A plant that blends dry, non-combustible food ingredients receives them in 25 kg paper sacks and sells the blends in the same size. People now lift, slit and stack every sack, in dust. It needs a robotic line that empties the incoming sacks, mixes the powder, and fills, labels, closes and palletizes new sacks. It must also press the empties for disposal. Two recipes run side by side and share one bagging end. Later, heavier tools must fit the robots.

The maker builds special machinery. It has sheet, welding, machining, coating and assembly shops, and suppliers of castings, forgings, gears, plastics, electronics and automation.

| Item | Target or limit |
|---|---|
| Volume | 10 lines a year |
| Incoming | five pallets at once, 1200 x 1000 x 144 mm; sacks about 590 x 390 x 130 mm |
| New sacks | open-mouth, 830 x 380 mm flat, 100 mm gussets |
| Finished pallet | 12 layers of five sacks |
| Batch, each recipe | 1 m³ |
| Powder transfer, each recipe | at least 4.5 m³/h |
| Rated load at robot flange | 140 kg emptying, 125 kg packing |
| Air drawn in where sacks are opened | at least 0.5 m/s |
| Floor, with any watched area | 19 x 11.5 m |
| Clear height | 5.5 m |
| Mass without product | 17 t |
| Supplies | 400 V three-phase, 67 kW connected; air at 6 bar |
| Fixed guards | at least 1.8 m high |
| Open sides | stopping distance to ISO 13855 |
| Raised workplaces | guard rails to ISO 14122-3: 1100 mm high, gaps up to 500 mm |

## Design

**Getting powder up under a 5.5 m roof**

The simplest flow is by gravity: opener over mixer over filler. I add it up. The filler's lid stands at 2.61 m, because a sack hangs below it. A mixer with its outlet valve takes 1.57 m, its inlet 0.51 m, the opener's hopper 0.85 m and its hood 1.68 m. That makes 7.2 m, so gravity loses. I set the stages side by side and lift the powder twice in each stream, with inclined screws at 36° and 41°.

A 140 mm flight on a 60.3 mm pipe, at 160 mm pitch, holds 2.0 litres a turn. At 30% fill and 150 rpm it moves 2.0 x 0.3 x 150 x 60 = 5.4 m³/h. That is for a level screw. At these slopes handbooks leave about half of it or less, under the 4.5 asked, so the fill, speed or flight must be raised, and this needs a test with the real powder.

Each batch goes into a horizontal ribbon mixer. A trough of 530 mm radius and 2550 mm length holds π/2 x 0.53² x 2.55 = 1.13 m³ up to the shaft, less about 0.04 m³ of rotor. The ribbon runs 5 mm clear of the trough. An 80 mm bar right through would sag about 2.3 mm under the rotor's weight. A 168 x 11 mm pipe sags 0.3 mm, so I use the pipe and weld 80 mm journals into its ends. The 11 kW gear motor gives 3300 Nm at 30 rpm; the powder's drag is still to be measured. Four weigh modules carry each mixer.

**Five pallets, two openers, one arm**

The pallet stands span 6 m between centres and lie 2.34 m from the arm's line. An arm of 3.0 m reach covers √(3.0² − 2.34²) = 1.9 m each way, so one fixed arm fails. With two fixed arms, the far one would stand at least 3.2 m from the nearer opener, out of reach. One arm on a floor rail with 5.56 m of travel serves all five stands and both openers. The stands are 1.7 m high, which shortens the lift to the openers' table at 3.18 m.

These sacks travel flat, so five axes are enough. A 450 mm crank and a parallel rod drive the forearm, and the rod passes the forearm's moment to the crank instead of the shoulder drive. I estimate 4.2 kNm at the shoulder and 3.8 kNm at the crank.

A suction pad with a 200 x 400 mm chamber holds 0.08 m² x 20 kPa = 1.6 kN, over six sacks' weight. Slitting the sack loses that vacuum, so needles and an end clamp take over while it empties. The empty sack drops down a tray into a screw compactor, which presses it against the friction of the earlier ones in a long tube; the force is still to be worked out.

**One arm that carries a sack through packing**

Separate machines could place, label, fill, sew and stack, with transfers between them. I let one arm keep hold of the sack instead. The farthest wrist position, at the start of the sewing lane, is 2.76 m from its base axis, and the arm reaches 3.1 m. The price is that the arm waits while a sack fills.

Sacks must hang upright here and lie flat on the pallet, so this arm has six axes and no rod. At full reach and load its shoulder needs an estimated 8.3 kNm. Nested springs pull with 16.4 kN at a 238 mm lever there, which is 3.9 kNm. That leaves 4.4 kNm for the drive.

At the filler, opposed cups pull the mouth open to 190 mm. The 120 mm tip of the spout enters with 35 mm to spare on each side. Two jaws then seal the paper against a rubber cuff.

**What each axis has to give**

I use two servo sizes, 30 and 8 Nm at stall, and three reducer sizes.

- **Shoulders, elbow and crank:** 30 x 192.75 x 0.8 = 4.6 kNm, through reducers rated at 4.9. At the packing elbow, 125 kg centred 2.19 m out takes 2.7 kNm and leaves 1.9 for the forearm's own weight.
- **Waists:** 30 x 3 x 36.6 x 0.8 = 2.6 kNm, through a reducer rated at 3.1. They only accelerate. For 140 kg at 3.0 m, 1260 kg m², that alone gives 2.1 rad/s²; the arm's inertia lowers it.
- **Wrist roll and pitch:** about 710 Nm, through reducers rated at 780. With the load centred 0.46 m from the wrist, 125 kg asks 560 Nm and 140 kg asks 630.
- **Flange turn:** 450 Nm, which holds 125 kg up to 0.36 m off its axis.
- **Rail:** 7 kN at a 36 mm pinion radius is 250 Nm, and the gearbox is rated at 400. It moves even 2 t at 3.5 m/s².

The arms' driven joints have their main bearings inside the reducers; the emptying arm's elbow and rod turn on double-row ball bearings of 50 mm bore. Sixteen M16 screws hold each main hub: 16 x 92 kN x 0.15 x 0.095 m = 21 kNm by friction, against a reducer peak of 12.25.

**Making ten a year**

Ten lines don't carry dedicated metal moulds. The arms' hollow links are sand-cast and then milled where they mate. That asks for draft, core openings and stock on the seats. Bases, turrets and lower arms are cast iron, since the mass limit allows it. Elbow cases, forearms and wrists are A356 aluminium, because the drives must swing them. The wrists' spur gears and shafts are turned from case-hardening or alloy steel, and the gears are then hobbed.

Most of the rest is laser-cut, folded or sawn, and welded: 304 where powder runs, S235 for stands, rail, platform and fences. Servos, reducers, mitre gears, guides, gear motors, dosing head, sewing head, filters and valves are bought.

**Cables, assembly and service**

Each arm's harness rises through a fixed tube in the waist, clear of the fast centre gear, and goes on inside the lower arm. A recoil coil of hose and lead takes up the wrist's turns. The rail's feeders are 7 mm single cores in a chain of 75 mm radius, over ten diameters.

The packing arm is set up on its pedestal first, then the emptying arm on its rail. Each arm is built up from its base, and its wrist and forearm are assembled on the bench around their long shafts. Then come stands and fences, the filler with its screws, mixers, platform, feed screws, compactor and openers, and last the closer, magazine, bag marker and cabinets. Each wrist motor comes off by itself. A mixer's drive wall is screwed on, so that the rotor can be drawn out.

**Check against the brief**

- **Volume:** the processes suit ten a year; not costed.
- **Incoming pallets:** five stands take them; met for pallets of up to seven layers. The emptying arm can't reach the far sacks of higher ones. The buyer has yet to say how high his are; more layers would need lower stands or a longer arm.
- **New sacks:** met. The magazine's 900 x 560 mm bed takes the 830 x 380 mm sacks, and the filler opens their mouths to 190 mm, short of the 210 at which they would be taut.
- **Finished pallet:** met. The far sack of the bottom layer needs 73° of the lower arm's 76°, and the top layer is well within reach.
- **Batch:** met, at about 1.09 m³.
- **Powder transfer:** missed by the sum, as the 5.4 m³/h calculated shrinks with the slope; larger or faster screws have to be worked out and tested.
- **Flange loads:** within every drive's rating by estimate. The packing shoulder has only 0.2 kNm spare and the emptying one 0.4; to be tested. Before that, both moments have to be worked out from the parts' masses, and stiffer balancer springs or a larger drive fitted where they exceed the rating. Later tools fit the ISO 9409-1-100-6-M8 flanges, within the same loads.
- **Air drawn in:** 3600 m³/h through the 1.64 m² doorway and the gap under its doors, 1.8 m² in all, is 0.55 m/s; met at the fan's rated flow.
- **Floor:** missed in length. The line itself is 17.2 x 10.2 m, but the floor watched 2 m outside the packing arm's reach and the incoming sacks brings it to about 21 m. That arm needs safety-rated limits on its swing and on the backward lean of both lower arm and forearm that bring this down to 19 m; they have to be worked out around the stack and the bag marker.
- **Height:** met. The hoods stand 4.86 m high, and the packing arm stretched upright, with its mouth jaw swung out, reaches about 5.4 m.
- **Mass:** met, at an estimated 14.6 t.
- **Supplies:** not shown. Motors are rated at 42.8 kW at the shaft, and at about 90% efficiency draw 47.6. The 24 V supply adds 0.5 kW and the robot controllers 24 kVA, together about 72. The controllers' kVA overstates their real power, but this has to be worked out and stay under 18.9 kW, or smaller motors be chosen. The air cylinders, rotary actuators and ejectors run at 6 bar.
- **Fixed guards:** met. The panels on the floor reach 1.99 m, and the two on the deck 1.93 m above it. Where the compactor's tube leaves the cell, the mesh has to end at 1.36 m, which alone would leave an opening 0.47 m high beneath the tube. A 3 mm sheet, cut out 12 mm clear of the tube, fills that panel up to 1.99 m.
- **Open sides:** 1600 mm/s x 0.5 s + 1110 mm asks 1.9 m, and the scanners watch 2 m. The 0.09 m left must cover their measuring error, or the stop be shortened. The 0.5 s stop is to be tested, but from 140°/s even the waist's 7 kNm peak needs 1260 x 2.44 / 7000 = 0.44 s for the load alone, and a trip leaves only the motors' weaker brakes. The arms need a safety-rated speed limit, set by that test, at some cost in sack rate. The light curtain stands too near to guard alone, and the building must close its ends.
- **Guard rails:** met. Beside the mixers a toe board alone wouldn't do, as the mixer, 0.2 m away, rises just 0.9 m above the deck. So the deck's railing runs on along this edge, in front of the mixers' tipping hoods. Their sills lie 1.0 m above the deck and 0.3 m behind the rail, and are reached over it. The rails' top is at 1102 mm or higher and the largest gap is 491 mm, on the stairs.

With a going of 190 mm to their 200 mm rise the stairs would stand at 46.5° and count as step ladders in the standard's terms. I give them a going of 200 mm, which makes them stairs, at 45°, and the line 0.1 m wider. Some weak spots stay open. The screws' pipes sag up to 6 mm in an 11 mm clearance, so the drawings must hold pipe and tube straight within the 5 mm left. Drawing out the front mixer's rotor needs about 2 m of free floor outside the line. That makes 12.2 m against the 11.5 allowed, so the buyer must be asked for the space, or the rotor be made in parts. The sack rate depends on the one packing arm and is to be measured.

The model that follows still lacks the arms' limits on swing, lean and speed, and screws that lift the 4.5 m³/h asked. Please don't have the line built from it: all of them must be in before release.

design.py (build123d, millimetres) builds the pieces and their assembly, and ends with product, the parts list, where each made piece names the folder of its shop programs. Its other words: bodies: what moves as one, the first standing still; joins: how the copies of a body hold; joints: a tree, each at 0 in the pose drawn; stops: copies that meet at the end of a range; loops: pins that close a linkage; couples: gears, screws, belts and cables; springs: their two ends; cables: drawn only; order: each copy with the way it comes from, and how far; show: about six seconds of the product at work; stands: false if it is held, hung or bolted down; mounted: what a wall, door or bench holds; yearly: how many are made in a year; spec: the ratings, loads, sizes and flows of such a product; drives: what moves each axis; tools: tool points with their payload; tolerances: datums, sizes and fits that matter, by piece. Part 1 of 8:

FILE: design.py
"""Sack emptying, mixing and bagging line with a five-axis palletising robot on a floor rail and a six-axis packing robot."""
import functools
import math
from bisect import bisect
from collections import namedtuple
from itertools import accumulate

from build123d import *


STEEL, INOX, IRON, ALLOY, ALU, CAST_ALU = "mild steel S235", "stainless steel 304", "cast iron", "alloy steel 42CrMo4", "aluminium 6061-T6", "aluminium A356"
GEAR_STEEL = "case-hardening steel 16MnCr5"
YELLOW, GUARD, GREY, LIGHT, DARK = "#e6dc00 paint", "#dcd640 paint", "#8e8f91 paint", "#c2c3c5 paint", "#4a4b4d paint"
TEAL, BLUE, OLIVE, BEIGE, BRIGHT, BLACK = "#46968f paint", "#0a0ad2 paint", "#8a8450 paint", "#d5d4c0 paint", "stainless steel", "blackened steel"
UP, DOWN, EAST, WEST, NORTH, SOUTH = (0, 0, 1), (0, 0, -1), (1, 0, 0), (-1, 0, 0), (0, 1, 0), (0, -1, 0)
ON_BASE = (Align.CENTER, Align.CENTER, Align.MIN)
HANGING = (Align.CENTER, Align.CENTER, Align.MAX)
CLEAR = {3: 3.4, 4: 4.5, 5: 5.5, 6: 6.6, 8: 9, 10: 11, 12: 13.5, 16: 17.5, 20: 22}  # clearance holes
HEAD = {3: (5.5, 2.5), 4: (7, 3), 5: (8.5, 4), 6: (10, 5), 8: (13, 6), 10: (16, 8), 12: (18, 10), 16: (24, 14), 20: (30, 17)}  # ISO 4762: head, key

# Drive parts of both arms
Servo = namedtuple("Servo", "flange lip length cap cap_h pilot pcd screw shaft out")
LARGE, SMALL = Servo(174, 18, 225, 140, 60, 114.3, 200, 12, 35, 52), Servo(110, 15, 170, 84, 40, 80, 125, 8, 16, 45)
Reducer = namedtuple("Reducer", "d width face spigot pcd screw count hub hub_screw thread sleeve")
WAIST = Reducer(440, 85, 103, 380, 410, 12, 8, 370, 16, 26, 130)
MAIN = Reducer(320, 70, 83, 260, 290, 12, 16, 250, 16, 28, 60)
WRIST = Reducer(180, 45, 53, 140, 160, 8, 6, 130, 8, 23, 58)
SPIGOT, RECESS, PLAY, TIGHT = 4, 3, 0.04, 0.03  # depths of the pilots on case and output; play and interference of fits
JOURNAL, RACEWAY, HOUSING, CUP_SEAT = 0.011, -0.005, -0.005, -0.02  # m5 under rings and keyed hubs, h5 under needles, K7 round outer rings, N6 round needle cups
WAIST_MODULE, WAIST_TEETH = 3, (28, 84)
MODULE, ELBOW_TEETH, HEAD_TEETH, FACE_WIDTH, BACKLASH = 2.5, (28, 64), (20, 28, 32), 18, 0.2  # at full speed the teeth run at 13 and 9 m/s, in oil
Mitre = namedtuple("Mitre", "teeth toe heel back hub bore")
LARGE_MITRE, SMALL_MITRE = Mitre(32, 36, 47, 75, 50, 30), Mitre(20, 17, 25, 35, 28, 15)
Key = namedtuple("Key", "width height seat way")  # depths in the shaft and in the hub
SMALL_KEY, LOW_KEY, LARGE_KEY, KEY_L = Key(5, 5, 3, 2.3), Key(8, 5, 3.1, 3.3), Key(10, 8, 5, 3.3), 16  # DIN 6885; tubes take the low form
KEYS = {15: SMALL_KEY, 16: SMALL_KEY, 30: LOW_KEY, 45: LOW_KEY, 35: LARGE_KEY}  # by shaft; the 45 tube is too thin for a 14 key
Clip = namedtuple("Clip", "groove t rim")
CLIPS, BORE_CLIP, CLIP_PLAY, CLIP_LAND = {15: Clip(14.3, 1, 19), 30: Clip(29, 1.5, 33.6), 45: Clip(44, 1.5, 48.6)}, Clip(33.7, 1.2, 27.3), 0.1, {15: 2.5, 30: 4, 45: 4}  # land: from the hub to the shaft's end
MOTOR_SHOULDER, END_SCREW, END_WASHER_T, END_GAP = 6, {LARGE: 8, SMALL: 6}, 3, 0.5  # a screw in the motor shaft's end draws the pinion onto its shoulder
WRIST_INPUT_L = 34
PIN_SCREWS = [(-36, 0), (36, 0)]
PIVOT_BEARING, PIVOT_SHANK, PIVOT_LUG, PIVOT_GAP = (50, 90, 30.2), 56, 40, 5
EYE_BORE, ELBOW_SHIM, ELBOW_FLOAT = 78, 0.5, 0.05
TUBE_BEARING, NECK_BEARING, SHAFT_BEARING = (45, 75, 16), (30, 47, 9), (15, 32, 9)
TUBE_NEEDLES, SHAFT_NEEDLES = (30, 37, 16), (15, 21, 12)

# Arms, each in its own frame: X forward, Y to its left, Z up from the underside of the base
Arm = namedtuple("Arm", "name place shoulder lower offset reach root motors elbow_pose wrist_pose payload")
PACKER = Arm("packing", (-3480, 3260, 1000, 0), (312, 670), 1075, 225, 1730, 310, (0, 180), 45, 45, 125)
EMPTIER = Arm("emptying", (7270, 5500, 1400, 90), (240, 720), 1130, 180, 1650, 40, (0,), 0, 90, 140)
BASE_W, BASE_PLATE, BASE_H, BASE_REAR = 640, 32, 200, 400
SKIRT_Z, TURRET_FLOOR, TURRET_TOP, CHEEK_Z, WAIST_MOTOR_Z = 235, 300, 349, 363, 375
SPOT_D, SPOT_STOCK, SCREW_POCKET = 26, 2, 30  # DIN 974 seat of an M16 head, and the cored room over it
WALL, HUB_FLOOR = 45, 30  # between a main reducer and its motor; under the screws of its output
PACKER_MOTOR_Y = (20, 110)  # flanges of the shoulder and elbow motors
PACKER_HUBS = ((170, 345), (160, 385))  # radius and outer face of the lower arm's hubs
CHEEK_Y, CHEEK_FOOT, CRANK, ROD_Y, FORK_Y = 265, 30, 450, (25, 95), (-155, 65)
TRUNNION, BALANCER_PIN, BALANCER_Y = (-380, 590), (-238, -28), 225  # on the turret; from the shoulder axis; its middle plane
BARREL_D, BARREL_BORE, BARREL_ENDS, BALANCER_ROD_D = 244, 220, (-145, 355), 40
CASE_DEPTH, CASE_WALL, MOTOR_PLATE, CASE_RADII = 120, 36, 16, (100, 78)  # gear case behind the forearm
MOTOR_ADAPTER = 33  # sets the J6 motor back behind its coupling
BOX_PAD, BOX_PAD_SCREWS = 112, [(-35, 60), (35, 60)]  # carries the emptying arm's junction box
NECK, SHORT_NECK, FOREARM_TIP, BARREL_Y, HEAD_Y, HEAD_FACE = 225, 150, 300, (-70, 78), (128, 150, 174), 175  # from the wrist centre
WINDOW_D, WEB_WINDOW, ARM_WINDOWS = 60, 455, {PACKER: ((272, 270), (311, 830)), EMPTIER: ((-45, 260), (-95, 860))}  # ways of the harness
PAD, SUCTION, PAD_SPACER = (600, 360), (460, 260), 80  # gripper plate; its lip lies on the 498 x 298 flat of a sack

LEAD_D, LEAD_PITCH, HOSE = 10, 13, "#5a7a3c plastic"  # servo cables and air hose

# Rail and pedestals
RAIL_X, RAIL_GAUGE, RAIL_START, RAIL_LENGTH = 7370, 820, 1350, 6900
TIE, TIE_LENGTH, TIES, BEAM = (200, 60, 4), 1100, 8, (120, 120, 8)
SEAT_BAR, SEAT_BARS, SEAT_T = (110, 25, 2240), 3, 20  # flat bars on each beam, and their thickness where they are milled after welding
GUIDE, GUIDE_BLOCK, BLOCK_PITCH, GUIDE_PITCH = (34, 29), (100, 110, 48), 700, 80  # size 35
RACK_MODULE, RACK, PINION_TEETH, RAIL_GEARING = 3, (26, 29), 24, 10  # rack: back to pitch line, height
RAIL_TRAVEL = (-3480, 2080)
CARRIAGE, CARRIAGE_T, BLOCK_SEAT = (-430, -560, 880, 560), 20, 2  # from the emptying arm's J1 axis; the blocks' seats are milled after welding
RISER, PEDESTAL, PEDESTAL_WALL, PEDESTAL_TOP = (800, 860), (690, 930), 8, 20
SHELF = (900, 380)
TRAIL_X, TRAIL_LOOP, CHAIN = 130, 1250, (190, 34)  # the drag chain leaves the carriage here, and loops this far ahead
CONTROLLER = (600, 470, 500)

# Fence
POST, POST_H, POST_FOOT = (60, 60, 3), 2004, (160, 160, 8)
PANEL_TUBE, PANEL_W, NARROW_W = (20, 20, 2), 1000, 600
PANEL_Z, PANEL_BAY = 80, 630  # underside above the floor; from rail to rail
PANEL_FIXINGS = [(0, 300), (0, 1100), (0, 1800)]  # above the panel's underside; each panel is screwed near its foot and its top
MESH_WIRE, MESH_PITCH = 4, (98, 630)
CELL_X, CELL_Y, CURTAIN_GAP = 5620, 720, 170  # the emptying cell's near left post
CURTAIN, CURTAIN_SCREWS = (36, 30, 1500), PANEL_FIXINGS[:2]

# Pallet stands
STAND_X, STAND_Y, STAND_PITCH, STANDS, STAND_H = 9610, 1840, 1500, 5, 1700
SMALL_RIB, SMALL_RIB_L = (30, 30, 2), 400
STAND_LEGS, STAND_TUBE, BRACE_TUBE, STAND_DECK = (530, 490), (100, 100, 4), (50, 50, 3), (1300, 1140, 4)
FOOT = (150, 10)
PALLET, SACK, SACK_GAP = (1200, 1000, 144), (588, 388, 130), 8
STACK_AT, STACK_LAYERS = (-3420, 5330), 12

# Mixers and screw conveyors; the middle of the line is symmetric about y = MIDDLE
MIDDLE = 3240
MIXER_X, MIXER_Y, MIXER_Z, LID_Z = 1560, 1545, 2300, 3100  # MIXER_Y: from the middle
TROUGH_R, TROUGH_L, TROUGH_T, LID_HALF, TROUGH_KNEE, KEEL, END_WALL = 530, 2550, 4, 435, 260, 80, 12
FRAME_TUBE, FRAME_LEGS, FRAME_H, LOAD_CELL = (150, 150, 6), (515, 1281), 1400, 140
MIXER_SHAFT_D, RIBBON, RIBBON_RADII, RIBBON_PITCH, SPOKE_D = 80, (50, 15), (500, 290), 1200, 50
MIXER_PIPE, MIXER_PIPE_L, JOURNAL_LAP, JOURNAL_DISC_T = (168, 11), 2500, 250, 20  # the rotor sags 0.3, and 0.13 more for each kN of drag, in a clearance of 5
PORT_Y, DUMP_HOOD_Y = 1015, -405  # inlet and outlet, and the tipping hood, from the trough's middle
SPARE_PORT_D, SPARE_PORTS = 200, [(0, -1060), (-290, PORT_Y)]  # blanked off
SCREW_TUBE, SPOUT, SPOUT_L, SCREW_END, SCREW_SHAFT_D, FLIGHT = (168, 3), (139.7, 3), 280, 200, 40, (140, 160)
SCREW_HEAD = 50  # the tube runs on so far past its outlet
CENTRE_PIPE, STUB_SHAFT_L = (60.3, 10), 280  # it sags by 6 in a clearance of 11
BAND = (177.8, 3.2)  # it slides on with 3 of play, and is welded where the tube lies in it
BAND_UNDER = SCREW_TUBE[0] / 2 + BAND[1]
COPED_TUBE, COPE, COPE_D = (40, 100, 5), 11, 150  # a lower post is broad across its conveyor, and the band lies so deep in two round notches in its top
POST_UNDER = (BAND_UNDER, BAND_UNDER - COPE / 2)  # from the tube's axis to the middle of its seat on the upper and the lower post
Conveyor = namedtuple("Conveyor", "run slope bands")  # bands: level distances from the outlet back to the two posts
OPENER_X, FILLER_X, FILLER_PORT = 4850, -1020, 170
FEED_SCREW, FEED_TOP = Conveyor(OPENER_X - MIXER_X, 36, (965, 2900)), 4100
FILL_SCREW, FILL_TOP = Conveyor(math.hypot(MIXER_X - FILLER_X, MIXER_Y - PORT_Y - FILLER_PORT), 41, (885, 1900)), 3340  # its upper post stands on the filler's cross beam

# Platform and stairs; y counts from the middle
DECK_Z, DECK_T, DECK_X, DECK_Y = 2200, 6, (2295, 3940, 5485), (1280, 2100, 2840)
JOIST, RAILING_POST, HANDRAIL, KNEE_RAIL, RAILING_H = (100, 160, 4), (50, 50, 3), (42.4, 2), (26.9, 2), 1060
RAILING_RUNS = (1595, 590)
STAIR_X, STAIR_W, RISER_STEP, GOING, TREADS, STRINGER = 4090, 750, 200, 200, 10, 10

# Openers, tray and compactor
OPENER_LEGS, TABLE_Z, HOOD_Y = ((4015, 5370), 1335), 3180, 670
HOOD_HALF, HOOD_BACK, HOOD_FRONT, HOOD_BAY, HOOD_H, HOOD_T = 580, -530, 470, (620, 290), 1672, 3
HOPPER_TOP, HOPPER_Z = (430, 500), 2330
TRAY_X, TRAY_HALF, TRAY_Z = (5490, 6430), 1295, 2700
COMPACTOR_X, COMPACTOR_Z, COMPACTOR_TUBE, COMPACTOR_L, THROAT = 6070, 2060, (457, 4), 2660, (235, 450, 290)
COMPACTOR_SHAFT_D, COMPACTOR_REAR = 90, 20  # a jam at peak torque bends the overhung shaft by 5, at 85 MPa

# Filler, closer, magazine and bag marker
FILLER_LID, FILLER_TABLE, DRUM, DRUM_H, CONE_H, FILL_SPOUT_D = 2610, 2200, (762, 3), 260, 560, 273
LIGHT_TUBE, FILLER_TABLE_T, FILLER_NECK = (60, 60, 3), 15, 40
CLOSER_X, CLOSER_Y, CLOSER_H, CLOSER_TOP = -1390, (670, 2195), 1440, 1640  # its leg and its straps; the top of a sack, and of the beam
MAGAZINE_AT, MAGAZINE, BUNDLE_Y = (-2500, 1620), (900, 560, 440), -70
EMPTY_SACK = (830, 380, 60)  # the bundle; with its gussets of 100 a sack opens to 305 across
MARKER_AT, MARKER_CASTORS, MARKER_H, MARKER_PAINT = (-3880, 1585), ((-410, 335), (-375, 375)), 600, "#bfa23c paint"
CABINET_AT, CABINET, FLOOR_CONTROLLER_AT = (10130, 320), (1600, 600, 2100), (8835, 265)


# ---------------------------------------------------------------- the parts list
PIECES, PLACES, BODIES, JOINS, MOUNTED = {}, {}, {"floor": []}, [], []
JOINTS, COUPLES, DRIVES, LOOPS, STOPS, SPRINGS, CABLES, TOOLS = [], [], [], [], [], [], [], []


def listed(entry):
    def enter(make):
        make = functools.cache(make)
        make.title = make.__name__[5:].replace("_", " ").capitalize()
        make.entry = entry if "bought" in entry else {"folder": make.__name__[5:], **entry}
        return make
    return enter


def made(material, finish, **more):
    return listed({"material": material, "finish": finish, **more})


def bought(name, finish, kg, material=STEEL, **more):
    return listed({"bought": name, "finish": finish, "material": material, "grams": round(kg * 1000), **more})


def at(origin, z=UP, x=None):
    """The place whose Z points along z, and whose X along x."""
    x = x or (EAST if abs(Vector(z).normalized().X) < 1e-6 else NORTH)
    return Plane(origin, x_dir=x, z_dir=z).location


def corners(x, y):
    return [(-x, -y), (x, -y), (x, y), (-x, y)]


def around(centre, spots):
    return [(centre[0] + x, centre[1] + y) for x, y in spots]


def circle_of(pcd, count, first=None):
    turns = [math.radians((180 / count if first is None else first) + 360 * k / count) for k in range(count)]
    return [(pcd / 2 * math.cos(t), pcd / 2 * math.sin(t)) for t in turns]


class Unit:
    """A sub-assembly with a frame of its own. It notes each copy's place, body, join and step."""

    def __init__(self, frame=Location(), body="floor", steps=None):
        self.frame, self.body, self.steps = frame, body, [] if steps is None else steps

    def moved(self, place=Location(), body=None):
        return Unit(self.frame * place, body or self.body, self.steps)

    def aside(self, place=Location(), body=None):
        return Unit(self.frame * place, body or self.body)

    def point(self, p=(0, 0, 0)):
        return [round(v, 4) for v in (self.frame * Pos(*p)).position]

    def way(self, d):
        return [round(v, 7) for v in (self.frame * Pos(Vector(d).normalized())).position - self.frame.position]

    def add(self, make, place=Location(), body=None):
        PIECES[make.title] = make.entry
        PLACES.setdefault(make.title, []).append(self.frame * place)
        name = f"{make.title}-{len(PLACES[make.title])}"
        BODIES.setdefault(body or self.body, []).append(name)
        return name

    def step(self, names, way=UP, travel=300):
        if isinstance(way, list):
            self.steps.append({"put": names, "path": [[v * Vector(move).length for v in self.way(move)] for move in way]})
        else:
            self.steps.append({"put": names, "from": self.way(way), "travel": travel})

    def put(self, make, place=Location(), on=(), way=UP, how="weld", travel=300):
        name = self.add(make, place)
        self.step([name], way, travel)
        JOINS.extend([name, other, how] for other in ([on] if isinstance(on, str) else on))
        return name

    def anchor(self, make, place=Location()):
        MOUNTED.append(self.put(make, place))
        return MOUNTED[-1]

    def take(self, unit, way=UP, travel=300):
        name = "unit of " + next(step["put"][0] for step in unit.steps if "put" in step).lstrip("@")
        self.steps.append({"group": name, "steps": unit.steps})
        self.step(["@" + name], way, travel)

    def screws(self, d, length, face, spots, travel=0):
        """Cap screws whose heads bear on the face; all are set with thread locker, and in the arms they are of class 12.9."""
        self.moved(face).step([self.add(make_screw(d, length), face * Pos(x, y)) for x, y in spots], UP, travel or length + d + 5)

    def dowels(self, d, length, face, spots, seat):
        """Pins that are pressed half their length into the face."""
        for x, y in spots:
            self.moved(face).put(make_dowel(d, length), Pos(x, y, -length / 2), seat, how="press", travel=length)

    def screw_in(self, makes, face, spots):
        for make, spot in zip(makes, spots):
            self.moved(face).put(make, Pos(*spot), travel=15)

    def flange_screws(self, d, length, face, spots):
        """Screws that come in from the side, between two flanges."""
        for x, y in spots:
            self.moved(face).put(make_screw(d, length), Pos(x, y), way=[(0, 0, length + 1), (2 * x, 2 * y, 0)])

    def hinge(self, name, on, moves, p=(0, 0, 0), axis=UP, **more):
        JOINTS.append({"name": name, "type": "hinge", "on": on, "moves": moves, "at": self.point(p), "axis": self.way(axis), **more})

    def via(self, p, d, body=None):
        return [body or self.body, self.point(p), self.way(d)]


class Instance(Part):
    """A copy that shares its piece's geometry: moving it does not duplicate the assembly that it belongs to."""

    def __deepcopy__(self, memo):
        return Part(self.wrapped.Moved(Location().wrapped))


def copies(make):
    return [Instance((place * make()).wrapped) for place in PLACES[make.title]]


def tapped(d, depth, face, spots):
    """The list of threads that go into a face."""
    pitch = {3: 0.5, 4: 0.7, 5: 0.8, 6: 1, 8: 1.25, 10: 1.5, 12: 1.75, 16: 2, 20: 2.5}[d]
    return [{"male": False, "d": d, "pitch": pitch, "from": list((face * Pos(x, y)).position), "to": list((face * Pos(x, y, -depth)).position)} for x, y in spots]


# ---------------------------------------------------------------- stock shapes
@functools.cache
def make_screw(d, length):
    @functools.cache
    def make():
        with BuildPart() as screw:
            Cylinder(HEAD[d][0] / 2, d, align=ON_BASE)
            Cylinder(d / 2, length, align=HANGING)
            with BuildSketch(Plane.XY.offset(d)):
                RegularPolygon(HEAD[d][1] / 2, 6, major_radius=False)
            extrude(amount=-d / 2, mode=Mode.SUBTRACT)
        return screw.part
    make.title, make.entry = f"Screw M{d}x{length}", {"bought": f"ISO4762 M{d}x{length}"}
    return make


@functools.cache
def make_dowel(d, length):
    @functools.cache
    def make():
        return turned([(d, 0, length)])
    make.title, make.entry = f"Dowel {d}x{length}", {"bought": f"ISO2338 {d}x{length}"}
    return make


def pegs(d, depth, face, spots=((0, 0),)):
    """What a drill takes out under a face."""
    return [Solid.make_cylinder(d / 2, depth, Plane(face * Pos(x, y, -depth))) for x, y in spots]


def box_tube(size, length, mitres=(0, 0), holes=()):
    """Hollow section (w, h, wall) along Z from 0; a mitre leans its end by that angle across w."""
    w, h, wall = size
    with BuildPart() as tube:
        with BuildSketch(Plane.XY.offset(-w)):
            RectangleRounded(w, h, 1.5 * wall)
            RectangleRounded(w - 2 * wall, h - 2 * wall, 0.5 * wall, mode=Mode.SUBTRACT)
        extrude(amount=length + 2 * w)
        split(bisect_by=Plane(Rot(0, -mitres[0], 0)), keep=Keep.TOP)
        split(bisect_by=Plane(Pos(0, 0, length) * Rot(0, -mitres[1], 0)), keep=Keep.BOTTOM)
        if holes:
            add(holes, mode=Mode.SUBTRACT)
    return tube.part


def round_tube(size, length, mitres=(0, 0), holes=()):
    """Tube (d, wall) along Z from 0; with no wall, a bar."""
    d, wall = size
    with BuildPart() as tube:
        with BuildSketch(Plane.XY.offset(-d)):
            Circle(d / 2)
            if wall:
                Circle(d / 2 - wall, mode=Mode.SUBTRACT)
        extrude(amount=length + 2 * d)
        split(bisect_by=Plane(Rot(0, -mitres[0], 0)), keep=Keep.TOP)
        split(bisect_by=Plane(Pos(0, 0, length) * Rot(0, -mitres[1], 0)), keep=Keep.BOTTOM)
        if holes:
            add(holes, mode=Mode.SUBTRACT)
    return tube.part


def plate(outline, t, holes=(), windows=(), r=2):
    """Flat plate on z = 0 with rounded corners. holes: (d, spots); windows: outlines."""
    with BuildPart() as flat:
        with BuildSketch() as sketch:
            add(Face(Wire.make_polygon(outline)))
            for window in windows:
                add(Face(Wire.make_polygon(window)), mode=Mode.SUBTRACT)
            if r:
                fillet(sketch.vertices(), r)
            for d, spots in holes:
                with Locations(*spots):
                    Circle(d / 2, mode=Mode.SUBTRACT)
        extrude(amount=t, dir=UP)
    return flat.part


def disc(d, t, holes=()):
    with BuildPart() as flat:
        with BuildSketch():
            Circle(d / 2)
            for size, spots in holes:
                with Locations(*spots):
                    Circle(size / 2, mode=Mode.SUBTRACT)
        extrude(amount=t)
    return flat.part


def span(x0, y0, x1, y1):
    return [(x0, y0), (x1, y0), (x1, y1), (x0, y1)]


def folded(line, t, length, holes=()):
    """Sheet folded along Z, from z = 0. It lies to the left of the line's points (x, y); a third number is a rolled corner's inner radius."""
    points = [Vector(*p[:2]) for p in line]
    ways = [(b - a).normalized() for a, b in zip(points, points[1:])]
    pairs = list(zip(ways[:1] + ways, ways + ways[-1:]))
    others = [p + Vector(UP).cross(a + b) * (t / (1 + a.dot(b))) for p, (a, b) in zip(points, pairs)]
    with BuildPart() as sheet:
        with BuildSketch() as sketch:
            add(Face(Wire.make_polygon(points + others[::-1])))
            for given, right, left, (a, b) in list(zip(line, points, others, pairs))[1:-1]:
                inner = given[2] if len(given) > 2 else 1.5 * t
                for corner, outside in ((right, a.cross(b).Z > 0), (left, a.cross(b).Z < 0)):
                    fillet(sketch.vertices().sort_by_distance(corner)[0], inner + t * outside)
        extrude(amount=length, dir=UP)
        if holes:
            add(holes, mode=Mode.SUBTRACT)
    return sheet.part


def turned(outside, inside=(), holes=(), edge=0.5):
    """A turned piece along Z: steps (d, from, to) outside and inside, with broken edges at both ends."""
    with BuildPart() as part:
        for steps, mode in ((outside, Mode.ADD), (inside, Mode.SUBTRACT)):
            for d, z0, z1 in steps:
                with Locations((0, 0, z0)):
                    Cylinder(d / 2, z1 - z0, align=ON_BASE, mode=mode)
        rims = part.edges().filter_by(GeomType.CIRCLE).group_by(Axis.Z)
        if edge:
            chamfer(rims[0] + rims[-1], edge)
        if holes:
            add(holes, mode=Mode.SUBTRACT)
    return part.part


def ring(outer, bore, width):
    return turned([(outer, 0, width)], [(bore, 0, width)], edge=0)


def block(length, width, height, r=0, holes=()):
    """A bought housing on z = 0, with rounded upright edges."""
    with BuildPart() as part:
        Box(length, width, height, align=ON_BASE)
        if r:
            fillet(part.edges().filter_by(Axis.Z), r)
        if holes:
            add(holes, mode=Mode.SUBTRACT)
    return part.part


CENTRE = [(0, 0)]
line = Unit()


# ---------------------------------------------------------------- lofted bodies
def section(x, y0, y1, z0, z1, n, mid, slope, side):
    """The outline across X at x: y0 to y1 wide at height mid, z0 to z1 high. n: 2 an ellipse, 3 full, 6 nearly square; (above, below) if they differ. Both halves lean in from mid by slope, the draft."""
    y, half, edges = (y0 + y1) / 2, (y1 - y0) / 2, []
    for high, power in zip((z1 - mid, z0 - mid), n if isinstance(n, tuple) else (n, n)):
        if abs(high) < 1e-6:
            edges.append(Edge.make_line((x, y1, mid), (x, y0, mid)))
            continue
        lean = min(slope * abs(high), 0.6 * half)
        turns = [k * math.pi / 400 for k in range(401)]
        rise = [abs(math.sin(t)) ** (2 / power) if 0 < k < 400 else 0 for k, t in enumerate(turns)]
        fine = [Vector(x, y + (half - lean * r) * math.copysign(abs(math.cos(t)) ** (2 / power), math.cos(t)), mid + high * r) for t, r in zip(turns, rise)]
        run = [0, *accumulate((b - a).length for a, b in zip(fine, fine[1:]))]
        spots = [(bisect(run, s := run[-1] * k / 12) - 1, s) for k in range(1, 12)]
        points = [fine[0], *(fine[i] + (fine[i + 1] - fine[i]) * ((s - run[i]) / (run[i + 1] - run[i])) for i, s in spots), fine[-1]]
        ways = [Vector(0, -lean, way * high).normalized() * (run[-1] / 12) for way in (1, -1)]
        edges.append(Edge.make_spline(points, ways, parameters=list(range(13)), scale=False))
    return Wire([edges[side < 0], Edge.make_line((x, y0, mid), (x, y1, mid))] if side else edges)


def rounded(s, depth, how):
    """Rows that close the end s over depth: a "dome", a barrel about "y" or "z" (which narrows at its tip, for draft), or "flat" with an edge of that radius."""
    x, y0, y1, z0, z1, n, mid = s
    y, out = (y0 + y1) / 2, []
    for f in (0.12, 0.2, 0.3, 0.4, 0.5, 0.6, 0.7, 0.8, 0.87, 0.93, 0.97, 0.99, 1):
        fy, fz = {"dome": (f, f), "y": (1, f), "z": (f, 1 - (1 - f) ** 4 * 1.3), "flat": (1, 1)}[how]
        edge = abs(depth) * (1 - f) * (how == "flat")
        out.append((x + depth * (1 - math.sqrt(1 - f * f)), y + (y0 - y) * fy + edge, y + (y1 - y) * fy - edge, mid + (z0 - mid) * fz + edge, mid + (z1 - mid) * fz - edge, n, mid))
    return out


def even(rows):
    """Rows at even steps, on curves that pass through the given ones and never overshoot them: a loft through uneven sections bulges."""
    flat = [(*r[:5], *(r[5] if isinstance(r[5], tuple) else (r[5], r[5])), r[6]) for r in rows]
    steps = [math.hypot(b[0] - a[0], max(abs(v - u) for u, v in zip(a[1:5], b[1:5]))) for a, b in zip(flat, flat[1:])]
    rates = [[(v - u) / h for u, v in zip(a, b)] for a, b, h in zip(flat, flat[1:], steps)]
    slopes = [rates[0], *([2 * p * q / (p + q) if p * q > 0 else 0 for p, q in zip(a, b)] for a, b in zip(rates, rates[1:])), rates[-1]]
    out, count = [], min(max(round(sum(steps) / 15), 20), 40)
    for i in range(count):
        s, k = i * sum(steps) / (count - 1), 0
        while k < len(steps) - 1 and s > steps[k]:
            s, k = s - steps[k], k + 1
        t, h = s / steps[k], steps[k]
        r = [(1 + 2 * t) * (1 - t) ** 2 * a + t * (1 - t) ** 2 * h * p + t * t * (3 - 2 * t) * b + t * t * (t - 1) * h * q for a, b, p, q in zip(flat[k], flat[k + 1], slopes[k], slopes[k + 1])]
        out.append((*r[:5], (r[5], r[6]), r[7]))
    return out


def laid(rows, wall, start, end, past):
    rows = [(*r[:5], r[5] if len(r) > 5 else 2.5, r[6] if len(r) > 6 else (r[3] + r[4]) / 2) for r in rows]
    if wall:
        slope = lambda k, i: (rows[min(k + 1, len(rows) - 1)][i] - rows[max(k - 1, 0)][i]) / (rows[min(k + 1, len(rows) - 1)][0] - rows[max(k - 1, 0)][0])
        rows = [(r[0], *(r[i] + wall * math.hypot(1, slope(k, i)) * (1 if i % 2 else -1) for i in range(1, 5)), *r[5:]) for k, r in enumerate(rows)]
    for way, how in ((1, start), (-1, end)):
        first, rest = (rows[0], rows[1:]) if way > 0 else (rows[-1], rows[-2::-1])
        first = (first[0] + way * (wall if how else -past * bool(wall)), *first[1:])
        rows = ((rounded(first, way * max(how[0] - wall, 1), how[1]) if how else [first]) + rest)[::way]
    return even(rows)


def body(rows, wall=0.0, start=None, end=None, side=0, past=1.0, draft=1.5, at=Plane.XY):
    """A smooth solid along X through rows (x, y0, y1, z0, z1, n, mid); n and mid may be left off; mid = z0 (a flat bottom) is for solid bodies with square or dome ends only.
    start, end: (depth, "dome", "y", "z" or "flat") closes that end inside the first or last x, round or with an edge radius, and the next row lies further in than depth; None cuts it square and leaves it open.
    With wall: the room inside, which runs past an open end. side: 1 or -1 gives only what lies above or below mid; a room then reaches 1 past it, so that a half shell is the one less the other. at: where X, Y and Z lie."""
    rows = [(*r[:6], r[6] - side * bool(wall)) for r in laid(rows, wall, start, end, past)]
    near = [(rows[max(k - 1, 0)], rows[min(k + 1, len(rows) - 1)]) for k in range(len(rows))]
    steep = [min(math.hypot(1, max(abs(b[1] - a[1]), abs(b[2] - a[2])) / (b[0] - a[0])), 4) for a, b in near]
    return Solid.make_loft([at * section(*r, math.tan(math.radians(draft)) * s, side) for r, s in zip(rows, steep)])


# ---------------------------------------------------------------- machined features
Cut = namedtuple("Cut", "kind d depth face spots", defaults=[CENTRE])  # seat: faced flat; bore: milled; fit: bored to size; hole; ream; honed; blind: drilled and ground; spot: flat-bottomed; undercut: circled with a disc cutter that comes through the hole; tap; cored: left as cast
Casting = namedtuple("Casting", "outside rooms cuts")


def machined(blank, cuts, rooms=()):
    with BuildPart() as part:
        add(blank)
        for room in rooms:
            add(room, mode=Mode.SUBTRACT)
        for cut in cuts:
            if cut.kind != "seat":
                add(pegs(cut.d, cut.depth, cut.face, cut.spots), mode=Mode.SUBTRACT)
            if cut.kind == "blind":
                drill = round(cut.d) - 0.5
                add([spun([(0, 0), (drill / 2, 0), (0, -0.3 * drill)], cut.face * Pos(x, y, -cut.depth)) for x, y in cut.spots], mode=Mode.SUBTRACT)
            if cut.kind == "tap":
                add(pegs(0.84 * cut.d, cut.depth + 0.5 * cut.d, cut.face, cut.spots), mode=Mode.SUBTRACT)
    return part.part


def cast(casting):
    return machined(casting.outside, casting.cuts, casting.rooms)


def threads_of(cuts):
    return [t for cut in cuts if cut.kind == "tap" for t in tapped(cut.d, cut.depth, cut.face, cut.spots)]


def under(face, depth):
    return face * Pos(0, 0, -depth)


def behind(face, depth):
    """The far side of a wall."""
    return face * Pos(0, 0, -depth) * Rot(180, 0, 0)


def united(*solids):
    with BuildPart() as part:
        for solid in solids:
            add(solid)
    return part.part


def spun(profile, place=Location()):
    """A body of revolution about the place's Z: points (r, z) or (r, z, corner radius)."""
    with BuildPart() as part:
        with BuildSketch(Plane.XZ) as sketch:
            add(Face(Wire.make_polygon([p[:2] for p in profile])))
            for p in profile:
                if len(p) > 2:
                    fillet(sketch.vertices().sort_by_distance(p[:2])[0], p[2])
        revolve(axis=Axis.Z)
    return place * part.part


def belt_line(circles):
    """The outline round circles (x, y, r), which are given anticlockwise."""
    runs = []
    for (x0, y0, r0), (x1, y1, r1) in zip(circles, circles[1:] + circles[:1]):
        runs.append(math.atan2(y1 - y0, x1 - x0) - math.acos((r0 - r1) / math.hypot(x1 - x0, y1 - y0)))
    rim = lambda c, t: (c[0] + c[2] * math.cos(t), c[1] + c[2] * math.sin(t))
    edges = []
    for k, circle in enumerate(circles):
        sweep_by = (runs[k] - runs[k - 1]) % math.tau
        edges.append(Edge.make_three_point_arc(rim(circle, runs[k - 1]), rim(circle, runs[k] - sweep_by / 2), rim(circle, runs[k])))
        edges.append(Edge.make_line(rim(circle, runs[k]), rim(circles[(k + 1) % len(circles)], runs[k])))
    return Face(Wire(edges))


def slab(circles, t, place=Location(), edge=0):
    with BuildPart() as part:
        extrude(belt_line(circles), t, dir=UP)
        if edge:
            rims = part.edges().group_by(Axis.Z)
            fillet(rims[0] + rims[-1], edge)
    return place * part.part


def across(y, x=0, z=0):
    """A face that looks to +Y."""
    return at((x, y, z), NORTH)


def hither(y, x=0, z=0):
    """A face that looks to -Y; its own x and y are X and Z."""
    return at((x, y, z), SOUTH)


# ---------------------------------------------------------------- nuts, plugs and grommets
RIVET_NUT = (9, 6, 14)


@bought("flush blind rivet nut M6, 9 x 14", BRIGHT, 0.004, INOX, threads=tapped(6, RIVET_NUT[2], Pos(0, 0, RIVET_NUT[2]), CENTRE))
def make_rivet_nut():
    return ring(*RIVET_NUT)  # without the bulge that setting raises behind the sheet


def rivet_nuts(unit, face, spots, sheet):
    nuts = [unit.add(make_rivet_nut, face * Pos(*spot, -RIVET_NUT[2])) for spot in spots]
    unit.moved(face).step(nuts, UP, 30)
    JOINS.extend([nut, sheet, "crimp"] for nut in nuts)


@listed({"bought": "ISO4032 M20"})
def make_nut():
    with BuildPart() as nut:
        with BuildSketch():
            RegularPolygon(15, 6, major_radius=False)
            Circle(10, mode=Mode.SUBTRACT)
        extrude(amount=18)
    return nut.part


def stud(length):
    return [{"male": True, "d": 8, "pitch": 1.25, "from": [0, 0, 0], "to": [0, 0, -length]}]


@bought("screw plug M8 with bonded seal", "zinc steel", 0.007, threads=stud(8))
def make_screw_plug():
    with BuildPart() as plug:
        add(turned([(8, -8, 0), (14, 0, 4)]))
        with BuildSketch(Plane.XY.offset(4)):
            RegularPolygon(2, 6, major_radius=False)
        extrude(amount=-4, mode=Mode.SUBTRACT)
    return plug.part


@bought("filler plug M8 with bonded seal and 0.2 bar relief vent", "brass", 0.01, "brass C360", threads=stud(8))
def make_vent_plug():
    return turned([(8, -8, 0), (14, 0, 4), (10, 4, 11)])


@bought("grease nipple DIN 71412 A M8", "zinc steel", 0.006, threads=stud(8))
def make_grease_nipple():
    return turned([(8, -8, 0), (11, 0, 4), (6.5, 4, 11)])


@bought("rubber cable bush 60 x 44", "black rubber", 0.012, "rubber NBR")
def make_cable_bush():
    return ring(60, 44, 8)


@bought("rubber cable bush 14 x 10", "black rubber", 0.001, "rubber NBR")
def make_hose_bush():
    return ring(14, 10.4, 4)


# ---------------------------------------------------------------- bearings, keys and gears
def race(size, outer):
    """A ring of a ball bearing. Its seats take up to 0.011 of the C3 clearance."""
    bore, d, width = size
    mean, play = (bore + d) / 2, 0.1 * outer
    balls = [(mean - 2 + play, 0, width), (mean + 2 + play, width / 4 - play / 2, 3 * width / 4 + play / 2)]
    return turned([(d, 0, width)], balls, edge=0.3) if outer else turned(balls, [(bore, 0, width)], edge=0.3)


@bought("double-row ball bearing 3210-2RS C3 50x90x30.2", "steel", 0.42)
def make_pivot_bearing_outer():
    return race(PIVOT_BEARING, True)


@bought("double-row ball bearing 3210-2RS C3 50x90x30.2", "steel", 0.32)
def make_pivot_bearing_inner():
    return race(PIVOT_BEARING, False)


@bought("ball bearing 6009-2RS C3 45x75x16", "steel", 0.14)
def make_tube_bearing_outer():
    return race(TUBE_BEARING, True)


@bought("ball bearing 6009-2RS C3 45x75x16", "steel", 0.11)
def make_tube_bearing_inner():
    return race(TUBE_BEARING, False)


@bought("ball bearing 6906-2RS C3 30x47x9", "steel", 0.028)
def make_neck_bearing_outer():
    return race(NECK_BEARING, True)


@bought("ball bearing 6906-2RS C3 30x47x9", "steel", 0.022)
def make_neck_bearing_inner():
    return race(NECK_BEARING, False)


@bought("ball bearing 6002-2RS C3 15x32x9", "steel", 0.018)
def make_shaft_bearing_outer():
    return race(SHAFT_BEARING, True)


@bought("ball bearing 6002-2RS C3 15x32x9", "steel", 0.012)
def make_shaft_bearing_inner():
    return race(SHAFT_BEARING, False)


def needle_cup(bore, d, width):
    """As fitted, the circle inside the needles is F8."""
    return ring(d, bore + 0.03, width)


@bought("needle bearing HK3016 30x37x16", "steel", 0.031)
def make_tube_needle_bearing():
    return needle_cup(*TUBE_NEEDLES)


@bought("needle bearing HK1512 15x21x12", "steel", 0.011)
def make_shaft_needle_bearing():
    return needle_cup(*SHAFT_NEEDLES)


@bought("shim ring 80 x 90, from a set of 0.1 to 1.0", "steel", 0.005)
def make_elbow_shim():
    """It is chosen to leave the elbow its float between the two pins' shoulders."""
    return ring(PIVOT_BEARING[1] - 0.2, 80, ELBOW_SHIM)


def clip_shape(clip):
    with BuildPart() as part:
        add(ring(max(clip.groove, clip.rim), min(clip.groove, clip.rim), clip.t))
        with Locations((-clip.groove / 2, 0)):
            Box(clip.groove / 2, clip.groove / 8, clip.t, align=ON_BASE, mode=Mode.SUBTRACT)
    return part.part


@bought("circlip DIN 471 15x1", BLACK, 0.001, "spring steel", flexible=True)
def make_small_circlip():
    return clip_shape(CLIPS[15])


@bought("circlip, flat wire snap ring SW 30x1.5", BLACK, 0.003, "spring steel", flexible=True)
def make_middle_circlip():
    return clip_shape(CLIPS[30])


@bought("circlip, flat wire snap ring SW 45x1.5", BLACK, 0.004, "spring steel", flexible=True)
def make_large_circlip():
    return clip_shape(CLIPS[45])


@bought("circlip DIN 472 32x1.2", BLACK, 0.002, "spring steel", flexible=True)
def make_bore_circlip():
    return clip_shape(BORE_CLIP)


def groove(seat):
    """The groove (d, from, to) for a circlip's seat: the shaft's size, the hub's face, and the side of it on which the ring lies."""
    d, z, side = seat
    return CLIPS[d].groove, *sorted((z - side * CLIP_PLAY / 2, z + side * (CLIPS[d].t + CLIP_PLAY / 2)))


def grooves(seats):
    return [Pos(0, 0, z0) * ring(d + 2, d, z1 - z0) for d, z0, z1 in map(groove, seats)]


def circlip(unit, seat, shaft, way=None):
    d, z, side = seat
    make = {15: make_small_circlip, 30: make_middle_circlip, 45: make_large_circlip}[d]
    unit.put(make, Pos(0, 0, z + min(side, 0) * CLIPS[d].t), shaft, way or (0, 0, side), "snap", 200)


def bearing(unit, makes, place, bodies, way):
    rings = [unit.add(make, place, body) for make, body in zip(makes, bodies)]
    unit.step(rings, way)
    return rings


def press(*pairs):
    """Rings that sit in aluminium also get retaining compound, against the heat."""
    JOINS.extend([a, b, "press"] for a, b in pairs)


def key_shape(size, tight=0):
    with BuildPart() as key:
        with BuildSketch():
            SlotOverall(KEY_L, size.width - tight)
        extrude(amount=size.height)
    return key.part


@bought("parallel key DIN 6885 A 5x5x16", "steel", 0.003)
def make_key():
    return key_shape(SMALL_KEY)


@bought("parallel key DIN 6885-3 A 8x5x16", "steel", 0.005)
def make_low_key():
    return key_shape(LOW_KEY)


def key_place(d, z):
    return at((d / 2 - KEYS[d].seat, 0, z), EAST, UP)


def key_seats(keys):
    return [key_place(d, z) * key_shape(KEYS[d], TIGHT) for d, z in keys]  # P9


def fitted_key(d, z0, z1):
    """The key that comes in a bought unit's shaft."""
    size = KEYS[d]
    return Solid.make_box(d / 2 - size.seat + size.height, size.width, z1 - z0, Plane((0, -size.width / 2, z0)))


def keyway_depth(bore):
    return bore / 2 + KEYS[bore].way


def keyway(bore, z0, z1):
    return [Solid.make_box(keyway_depth(bore), KEYS[bore].width, z1 - z0, Plane((0, -KEYS[bore].width / 2, z0)))]


def tooth_outline(module, teeth):
    """Involute teeth of 20 degrees, the first on +X."""
    pitch = module * teeth / 2
    base, root, tip = pitch * math.cos(math.radians(20)), pitch - 1.25 * module, pitch + module
    involute = lambda r: math.tan(math.acos(min(base / r, 1))) - math.acos(min(base / r, 1))
    half = lambda r: (math.pi * module / 2 - BACKLASH) / (2 * pitch) + involute(pitch) - involute(r)
    point = lambda k, side, r: (r * math.cos(math.tau * k / teeth + side * half(r)), r * math.sin(math.tau * k / teeth + side * half(r)))
    foot, edges = max(root, base), []
    for k in range(teeth):
        for side in (-1, 1):
            edges.append(Edge.make_three_point_arc(*(point(k, side, r) for r in (foot, (foot + tip) / 2 - 0.2 * module, tip))))
            if foot > root:
                edges.append(Edge.make_line(point(k, side, root), point(k, side, foot)))
        edges += [Edge.make_line(point(k, -1, tip), point(k, 1, tip)), Edge.make_line(point(k, 1, root), point(k + 1, -1, root))]
    return Face(Wire(edges))


Spur = namedtuple("Spur", "module teeth z0 z1 hub bores keyed", defaults=[True])


def spur(gear):
    with BuildPart() as part:
        extrude(Pos(0, 0, gear.z0) * tooth_outline(gear.module, gear.teeth), gear.z1 - gear.z0, dir=UP)
        for steps, mode in ((gear.hub, Mode.ADD), (gear.bores, Mode.SUBTRACT)):
            for d, z0, z1 in steps:
                add(pegs(d, z1 - z0, Pos(0, 0, z1)), mode=mode)
        bore, z0, z1 = gear.bores[0]
        with Locations((0, 0, z0)):
            Cone(bore / 2 + 0.5, bore / 2, 0.5, align=ON_BASE, mode=Mode.SUBTRACT)
        if gear.keyed:
            add(keyway(bore, z0, z1), mode=Mode.SUBTRACT)
    return part.part


def mitre(gear):
    """Straight mitre gear with spherical involute flanks; its cone's tip is the origin."""
    cone, step = math.pi / 4, math.sqrt(2) / gear.teeth
    base = math.asin(math.sin(cone) * math.cos(math.radians(20)))
    involute = lambda g: math.acos(min(math.cos(g) / math.cos(base), 1)) / math.sin(base) - math.acos(min(math.tan(base) / math.tan(g), 1))
    flank = [(g, 0.46 * math.pi / gear.teeth + involute(cone) - involute(g)) for g in (cone - 1.25 * step, cone - 0.4 * step, cone + 0.3 * step, cone + step)]
    rim = [(math.tan(g), math.tau * k / gear.teeth + side * half) for k in range(gear.teeth) for side in (-1, 1) for g, half in flank[::-side]]
    with BuildPart() as part:
        add(Solid.make_loft([Wire.make_polygon([(z * r * math.cos(t), z * r * math.sin(t), z) for r, t in rim]) for z in (gear.toe, gear.heel)], True))
        add(pegs(gear.hub, gear.back - gear.heel, Pos(0, 0, gear.back)))
        add(pegs(gear.bore, gear.back, Pos(0, 0, gear.back)) + keyway(gear.bore, 0, gear.back), mode=Mode.SUBTRACT)
    return part.part


def meshed(first, second, teeth, contact):
    """The second gear's place, turned so that its gap meets the first one's tooth, and its turns for one of the first."""
    seen = [(place.inverse() * Pos(*contact)).position for place in (first, second)]
    runs = [Plane(place).z_dir.cross(Vector(contact) - place.position) for place in (first, second)]
    sense = math.copysign(1, runs[0].dot(runs[1]))
    phases = [math.atan2(p.Y, p.X) / math.tau * n for p, n in zip(seen, teeth)]
    return second * Rot(0, 0, (phases[1] - 0.5 - sense * phases[0]) % 1 * 360 / teeth[1]), sense * teeth[0] / teeth[1]


def couple(follows, drive, ratio, between, **more):
    COUPLES.append({"follows": follows, "drive": drive, "ratio": ratio, "between": between, **more})


@bought("hardened stock mitre gear, module 3, 32 teeth, bore 30 with keyway", "steel", 0.7, ALLOY)
def make_large_mitre_gear():
    return mitre(LARGE_MITRE)


@bought("hardened stock mitre gear, module 2.5, 20 teeth, bore 15 with keyway", "steel", 0.11, ALLOY)
def make_small_mitre_gear():
    return mitre(SMALL_MITRE)


# ---------------------------------------------------------------- servo motors: flange on z = 0, shaft along +Z
def servo_stator(m):
    """The spring-applied brake fills its rear end."""
    with BuildPart() as part:
        for depth, corner in ((m.lip, m.pcd + 2.2 * m.screw), (m.length, m.pcd - 2 * m.screw)):
            with BuildSketch():
                Rectangle(m.flange, m.flange)
                Rectangle(corner, corner, rotation=45, mode=Mode.INTERSECT)
            extrude(amount=-depth)
        Cylinder(m.pilot / 2 - PLAY / 2, RECESS, align=ON_BASE)
        with Locations((m.flange / 2 + 14, 0, 40 - m.length)):  # keyed plug for power, brake and encoder
            Box(28, 32, 44)
        add(pegs(m.shaft + 0.1, m.length + RECESS, Pos(0, 0, RECESS)), mode=Mode.SUBTRACT)
        add(pegs(m.flange / 2 + 1, m.length - 80, Pos(0, 0, -25)), mode=Mode.SUBTRACT)
        add(pegs(CLEAR[m.screw], m.lip, Location(), circle_of(m.pcd, 4)), mode=Mode.SUBTRACT)
    return part.part


def shaft_end(m):
    return [Cut("tap", END_SCREW[m], 20, Pos(0, 0, m.out))]


def servo_rotor(m):
    with BuildPart() as part:
        add(turned([(m.shaft + JOURNAL, -m.length - 15, m.out), (m.flange / 2, 55.2 - m.length, -25.2), (m.shaft + 8, RECESS + 0.5, MOTOR_SHOULDER)]))
        add(fitted_key(m.shaft, 14, m.out - 2))
    return machined(part.part, shaft_end(m))


def servo_encoder(m):
    r, z, bore = m.cap / 2, -m.length, m.shaft / 2 + 0.1
    return spun([(r, z), (r - 2, z - m.cap_h, 10), (0, z - m.cap_h), (0, z - 16), (bore, z - 16), (bore, z)])


# Power and current are for continuous running. An axis is at top speed for under a second a move, on the amplifier's peak current.
LARGE_SERVO = "AC servo motor 4.5 kW 400 V 14 A, 30 Nm at stall, 90 Nm peak, 4500 rpm at most, with 24 V brake and absolute encoder"
SMALL_SERVO = "AC servo motor 1.6 kW 400 V 5 A, 8 Nm at stall, 24 Nm peak, 4000 rpm at most, with 24 V brake and absolute encoder"


@bought(LARGE_SERVO, DARK, 16.9)
def make_large_servo_stator():
    return servo_stator(LARGE)


@bought(LARGE_SERVO, "steel", 6, threads=threads_of(shaft_end(LARGE)))
def make_large_servo_rotor():
    return servo_rotor(LARGE)


@bought(LARGE_SERVO, "#dc0a0a plastic", 0.55, "PBT-GF30")
def make_large_servo_encoder():
    return servo_encoder(LARGE)


@bought(SMALL_SERVO, DARK, 5.4)
def make_small_servo_stator():
    return servo_stator(SMALL)


@bought(SMALL_SERVO, "steel", 1.6, threads=threads_of(shaft_end(SMALL)))
def make_small_servo_rotor():
    return servo_rotor(SMALL)


@bought(SMALL_SERVO, "#dc0a0a plastic", 0.26, "PBT-GF30")
def make_small_servo_encoder():
    return servo_encoder(SMALL)

def servo(unit, m, place, rotor_place, rotor_body):
    """Puts a motor on from behind; gives its stator and rotor."""
    makes = {LARGE: (make_large_servo_rotor, make_large_servo_stator, make_large_servo_encoder),
             SMALL: (make_small_servo_rotor, make_small_servo_stator, make_small_servo_encoder)}[m]
    fixed = [unit.add(make, place) for make in makes[1:]]
    rotor = unit.add(makes[0], rotor_place, rotor_body)
    unit.moved(place).step(fixed + [rotor], DOWN)
    unit.moved(place).hinge(rotor_body, unit.body, rotor_body)
    return [fixed[0], rotor]


@made(STEEL, BLACK)
def make_pinion_washer():
    return disc(44, END_WASHER_T, [(CLEAR[END_SCREW[LARGE]], CENTRE)])


@made(STEEL, BLACK)
def make_small_pinion_washer():
    return disc(21, END_WASHER_T, [(CLEAR[END_SCREW[SMALL]], CENTRE)])


def motor_pinion(unit, m, make, rotor):
    """It is drawn on by the thread in the shaft's end, which spares the motor's bearings."""
    pinion = unit.put(make, on=rotor, how="press")
    unit.put({LARGE: make_pinion_washer, SMALL: make_small_pinion_washer}[m], Pos(0, 0, m.out + END_GAP))
    unit.screws(END_SCREW[m], 20, Pos(0, 0, m.out + END_GAP + END_WASHER_T), CENTRE, 120)
    return pinion


def servo_screws(unit, m, place):
    unit.screws(m.screw, {LARGE: 35, SMALL: 30}[m], behind(place, m.lip), circle_of(m.pcd, 4))


def servo_seat(m, face, depth=RECESS + 2):
    return [Cut("fit", m.pilot, depth, face), Cut("tap", m.screw, {LARGE: 21, SMALL: 16}[m], face, circle_of(m.pcd, 4))]


def servo_lead(unit, m, place):
    """The last two points of a cable that ends in the motor's plug."""
    return [unit.moved(place).via((m.flange / 2 + 16, 0, z - m.length), UP) for z in (-20, 18)]


# ---------------------------------------------------------------- cycloidal reducers: case on z = 0, output toward +Z
# By friction of 0.15 the main hubs hold 21 kNm and the wrist hubs 2.1 kNm.
HUB_SCREWS = {WAIST: [spot for k, spot in enumerate(circle_of(320, 12, 0)) if k % 3], MAIN: circle_of(190, 16), WRIST: [spot for k, spot in enumerate(circle_of(100, 12, 0)) if k % 6]}
TOOL_SCREWS, HUB_DOWEL, GREASE_PORTS = circle_of(100, 6), [(-50, 0)], [(0, -102), (0, 102)]
HUB_PIN_HOLE = 8.2  # the pilot centres a link, the screws carry its torque, and the pin only marks its angle
CASE_SCREWS = {r: circle_of(r.pcd, r.count) for r in HUB_SCREWS}
CASE_SINK = 9


def reducer_case(r):
    holes = {WAIST: pegs(CLEAR[r.screw], r.width, Pos(0, 0, r.width), CASE_SCREWS[r]),
             MAIN: pegs(r.screw, 26, Rot(180, 0, 0), CASE_SCREWS[r]) + pegs(12, 10, Pos(0, 0, 6), GREASE_PORTS),
             WRIST: pegs(CLEAR[r.screw], r.width - CASE_SINK, Pos(0, 0, r.width - CASE_SINK), CASE_SCREWS[r]) + pegs(14, CASE_SINK, Pos(0, 0, r.width), CASE_SCREWS[r])}[r]
    return turned([(r.spigot - PLAY, -SPIGOT + 0.5, 0), (r.d, 0, r.width)], [(r.sleeve + 0.1, -SPIGOT, 6), (r.hub + 10, 6, r.width)], holes)


def reducer_output(r):
    """The wrist size carries the tool face: ISO 9409-1-100-6-M8 with its 63 pilot and 8 H7 pin hole, and four more M8."""
    hollow = {WAIST: [(r.sleeve + 0.1, 6, r.face)], MAIN: [(r.sleeve + 0.1, 6, r.width - 4)], WRIST: [(r.sleeve + 0.1, 6, r.face), (63, r.face - 6, r.face)]}[r]
    holes = pegs(r.hub_screw, r.thread, Pos(0, 0, r.face), HUB_SCREWS[r]) + pegs(8, 8, Pos(0, 0, r.face), HUB_DOWEL) * (r is WRIST)
    return turned([(r.hub, 6.2, 10), (r.hub - 12, 10, r.width - 12), (r.hub - PLAY, r.width - 12, r.face)], hollow, holes)


def reducer_bearing(r):
    return turned([(r.hub + 10, 10.05, r.width - 12.05)], [(r.hub - 11.9, 10, r.width - 12)], edge=0)


def reducer_seal(r):
    return turned([(r.hub + 10, r.width - 9, r.width - 1)], [(r.hub - PLAY, r.width - 9, r.width - 1)], edge=0)


WAIST_REDUCER = "hollow cycloidal reducer RV-320C class, 35.6:1, 3100 Nm"
MAIN_REDUCER = "cycloidal reducer RV-500N class, 192.75:1, 4900 Nm, 12250 Nm peak"
WRIST_REDUCER = "sealed hollow cycloidal reducer 50:1, 780 Nm, 1950 Nm peak, greased for life, input bore 45 with keyway 8"
WAIST_RATIO, MAIN_RATIO, WRIST_RATIO = 35.6, 192.75, 50


@bought(WAIST_REDUCER, BLACK, 24)
def make_waist_reducer_case():
    return reducer_case(WAIST)


@bought(WAIST_REDUCER, BLACK, 44)
def make_waist_reducer_output():
    return reducer_output(WAIST)


@bought(WAIST_REDUCER, "steel", 6)
def make_waist_main_bearing():
    return reducer_bearing(WAIST)


@bought(WAIST_REDUCER, "black rubber", 0.06, "rubber NBR")
def make_waist_lip_seal():
    return reducer_seal(WAIST)


@bought(WAIST_REDUCER, "steel", 11)
def make_waist_centre_gear():
    z0, z1 = WAIST.face + 10, WAIST.face + 34
    return spur(Spur(WAIST_MODULE, WAIST_TEETH[1], z0, z1, [(WAIST.sleeve, 0, z0)], [(WAIST.sleeve - 24, 0, z1)], False))


@bought(MAIN_REDUCER, YELLOW, 16)
def make_main_reducer_case():
    return reducer_case(MAIN)


@bought(MAIN_REDUCER, BLACK, 26)
def make_main_reducer_output():
    return reducer_output(MAIN)


@bought(MAIN_REDUCER, "steel", 3.2)
def make_main_reducer_bearing():
    return reducer_bearing(MAIN)


@bought(MAIN_REDUCER, "black rubber", 0.04, "rubber NBR")
def make_main_lip_seal():
    return reducer_seal(MAIN)


@bought(MAIN_REDUCER, "steel", 1.8)
def make_main_reducer_input():
    return turned([(MAIN.sleeve, -35, MAIN.width - 5)], [(LARGE.shaft, -35, 10)], keyway(LARGE.shaft, -35, 10))


@bought(WRIST_REDUCER, DARK, 3.4)
def make_wrist_reducer_case():
    return reducer_case(WRIST)


@bought(WRIST_REDUCER, BLACK, 3.2)
def make_wrist_reducer_output():
    return reducer_output(WRIST)


@bought(WRIST_REDUCER, "steel", 0.7)
def make_wrist_main_bearing():
    return reducer_bearing(WRIST)


@bought(WRIST_REDUCER, "black rubber", 0.02, "rubber NBR")
def make_wrist_lip_seal():
    return reducer_seal(WRIST)


@bought(WRIST_REDUCER, "steel", 0.35)
def make_wrist_reducer_input():
    return turned([(WRIST.sleeve, 0, WRIST_INPUT_L)], [(TUBE_BEARING[0], 0, WRIST_INPUT_L)], keyway(TUBE_BEARING[0], 0, WRIST_INPUT_L))


@bought("rubber-covered sealing cap 58 x 7", "black rubber", 0.02, "rubber NBR")
def make_flange_sealing_cap():
    """It shuts the J6 reducer's hollow output, and with it the head's oil room"""
    return turned([(WRIST.sleeve + 0.3, 0, 7)], [(WRIST.sleeve - 5, 0, 5)])


REDUCER_PARTS = {WAIST: (make_waist_reducer_case, make_waist_reducer_output, make_waist_centre_gear, make_waist_main_bearing, make_waist_lip_seal),
                 MAIN: (make_main_reducer_case, make_main_reducer_output, make_main_reducer_input, make_main_reducer_bearing, make_main_lip_seal),
                 WRIST: (make_wrist_reducer_case, make_wrist_reducer_output, make_wrist_reducer_input, make_wrist_main_bearing, make_wrist_lip_seal)}
make_main_reducer_case.entry["threads"] = tapped(MAIN.screw, 26, Rot(180, 0, 0), CASE_SCREWS[MAIN])
for size, parts in REDUCER_PARTS.items():
    parts[1].entry["threads"] = tapped(size.hub_screw, size.thread, Pos(0, 0, size.face), HUB_SCREWS[size])


def reducer(unit, r, places, bodies):
    """Puts a reducer on its seat. Places and bodies are those of case, output and input, which it gives back."""
    names = [unit.add(make, places[k], bodies[k]) for make, k in zip(REDUCER_PARTS[r], (0, 1, 2, 0, 0))]
    unit.moved(places[0]).step(names)
    return names[:3]


# ---------------------------------------------------------------- base and turrets
BASE_SCREWS = corners(285, 215) + corners(215, 285)
PANEL_FACE, PANEL_SCREWS = at((-BASE_REAR, 0, 100), WEST, SOUTH), corners(118, 62)
BASE_DRAINS, BASE_TIES = Cut("hole", 9, 38, Pos(0, 0, BASE_H), circle_of(336, 4)), Cut("hole", 8, BASE_PLATE, Pos(0, 0, BASE_PLATE), corners(262, 262))
BASE_DOWELS = [(150, 295), (-150, -295)]
# A standing tube keeps the harness off the centre gear, and the grease in
TUBE_FLANGE_D, CENTRE_TUBE_D, CENTRE_SEAL, GEAR_ROOM_Z, SEAL_BOSS_Z = 230, 100, (120, 12), 339, 360
TUBE_FLANGE = [(124, -22, -10), (TUBE_FLANGE_D - PLAY, -10, 0.5 - SPIGOT)], [(CENTRE_TUBE_D - 10, -22, -18), (CENTRE_TUBE_D, -18, 0.5 - SPIGOT)]
CENTRE_TUBE = [(CENTRE_TUBE_D + 2 * TIGHT, -18, 152)], [(CENTRE_TUBE_D - 10, -18, 152)]
BASE_CUTS = [Cut("seat", 1100, 0, Rot(180, 0, 0)), Cut("seat", 480, 0, Pos(0, 0, BASE_H)), Cut("fit", WAIST.spigot, SPIGOT, Pos(0, 0, BASE_H)),
             Cut("tap", WAIST.screw, 19, Pos(0, 0, BASE_H), CASE_SCREWS[WAIST]),
             Cut("spot", 36, 2, Pos(0, 0, BASE_PLATE), BASE_SCREWS), Cut("hole", CLEAR[20], BASE_PLATE, Pos(0, 0, BASE_PLATE), BASE_SCREWS),
             Cut("fit", TUBE_FLANGE_D, 10, Pos(0, 0, BASE_H)), Cut("ream", 16, BASE_PLATE + 2, Pos(0, 0, BASE_PLATE), BASE_DOWELS),
             BASE_TIES, BASE_DRAINS, Cut("tap", 6, 18, PANEL_FACE, PANEL_SCREWS)]


def base_casting():
    foot = slab([(x, y, 70) for x, y in corners(BASE_W / 2 - 70, BASE_W / 2 - 70)], BASE_PLATE)
    cone = spun([(0, 10), (292, 10), (275, 90, 60), (238, 150, 60), (235, BASE_H), (0, BASE_H)])
    box = slab([(x, y, 16) for x, y in corners(118, 62)], 230, under(PANEL_FACE, 230))
    hollow = spun([(0, -1), (274, -1), (257, 84, 45), (212, 160, 12), (100, 172), (100, BASE_H + 1), (0, BASE_H + 1)])
    passage = slab([(x, y, 12) for x, y in corners(92, 40)], 251, under(PANEL_FACE, 250))
    return Casting(united(foot, cone, box), [hollow, passage], BASE_CUTS)


@made(IRON, DARK, threads=threads_of(BASE_CUTS))
def make_arm_base():
    return cast(base_casting())


@made(STEEL, "steel")
def make_centre_tube_flange():
    return turned(*TUBE_FLANGE)
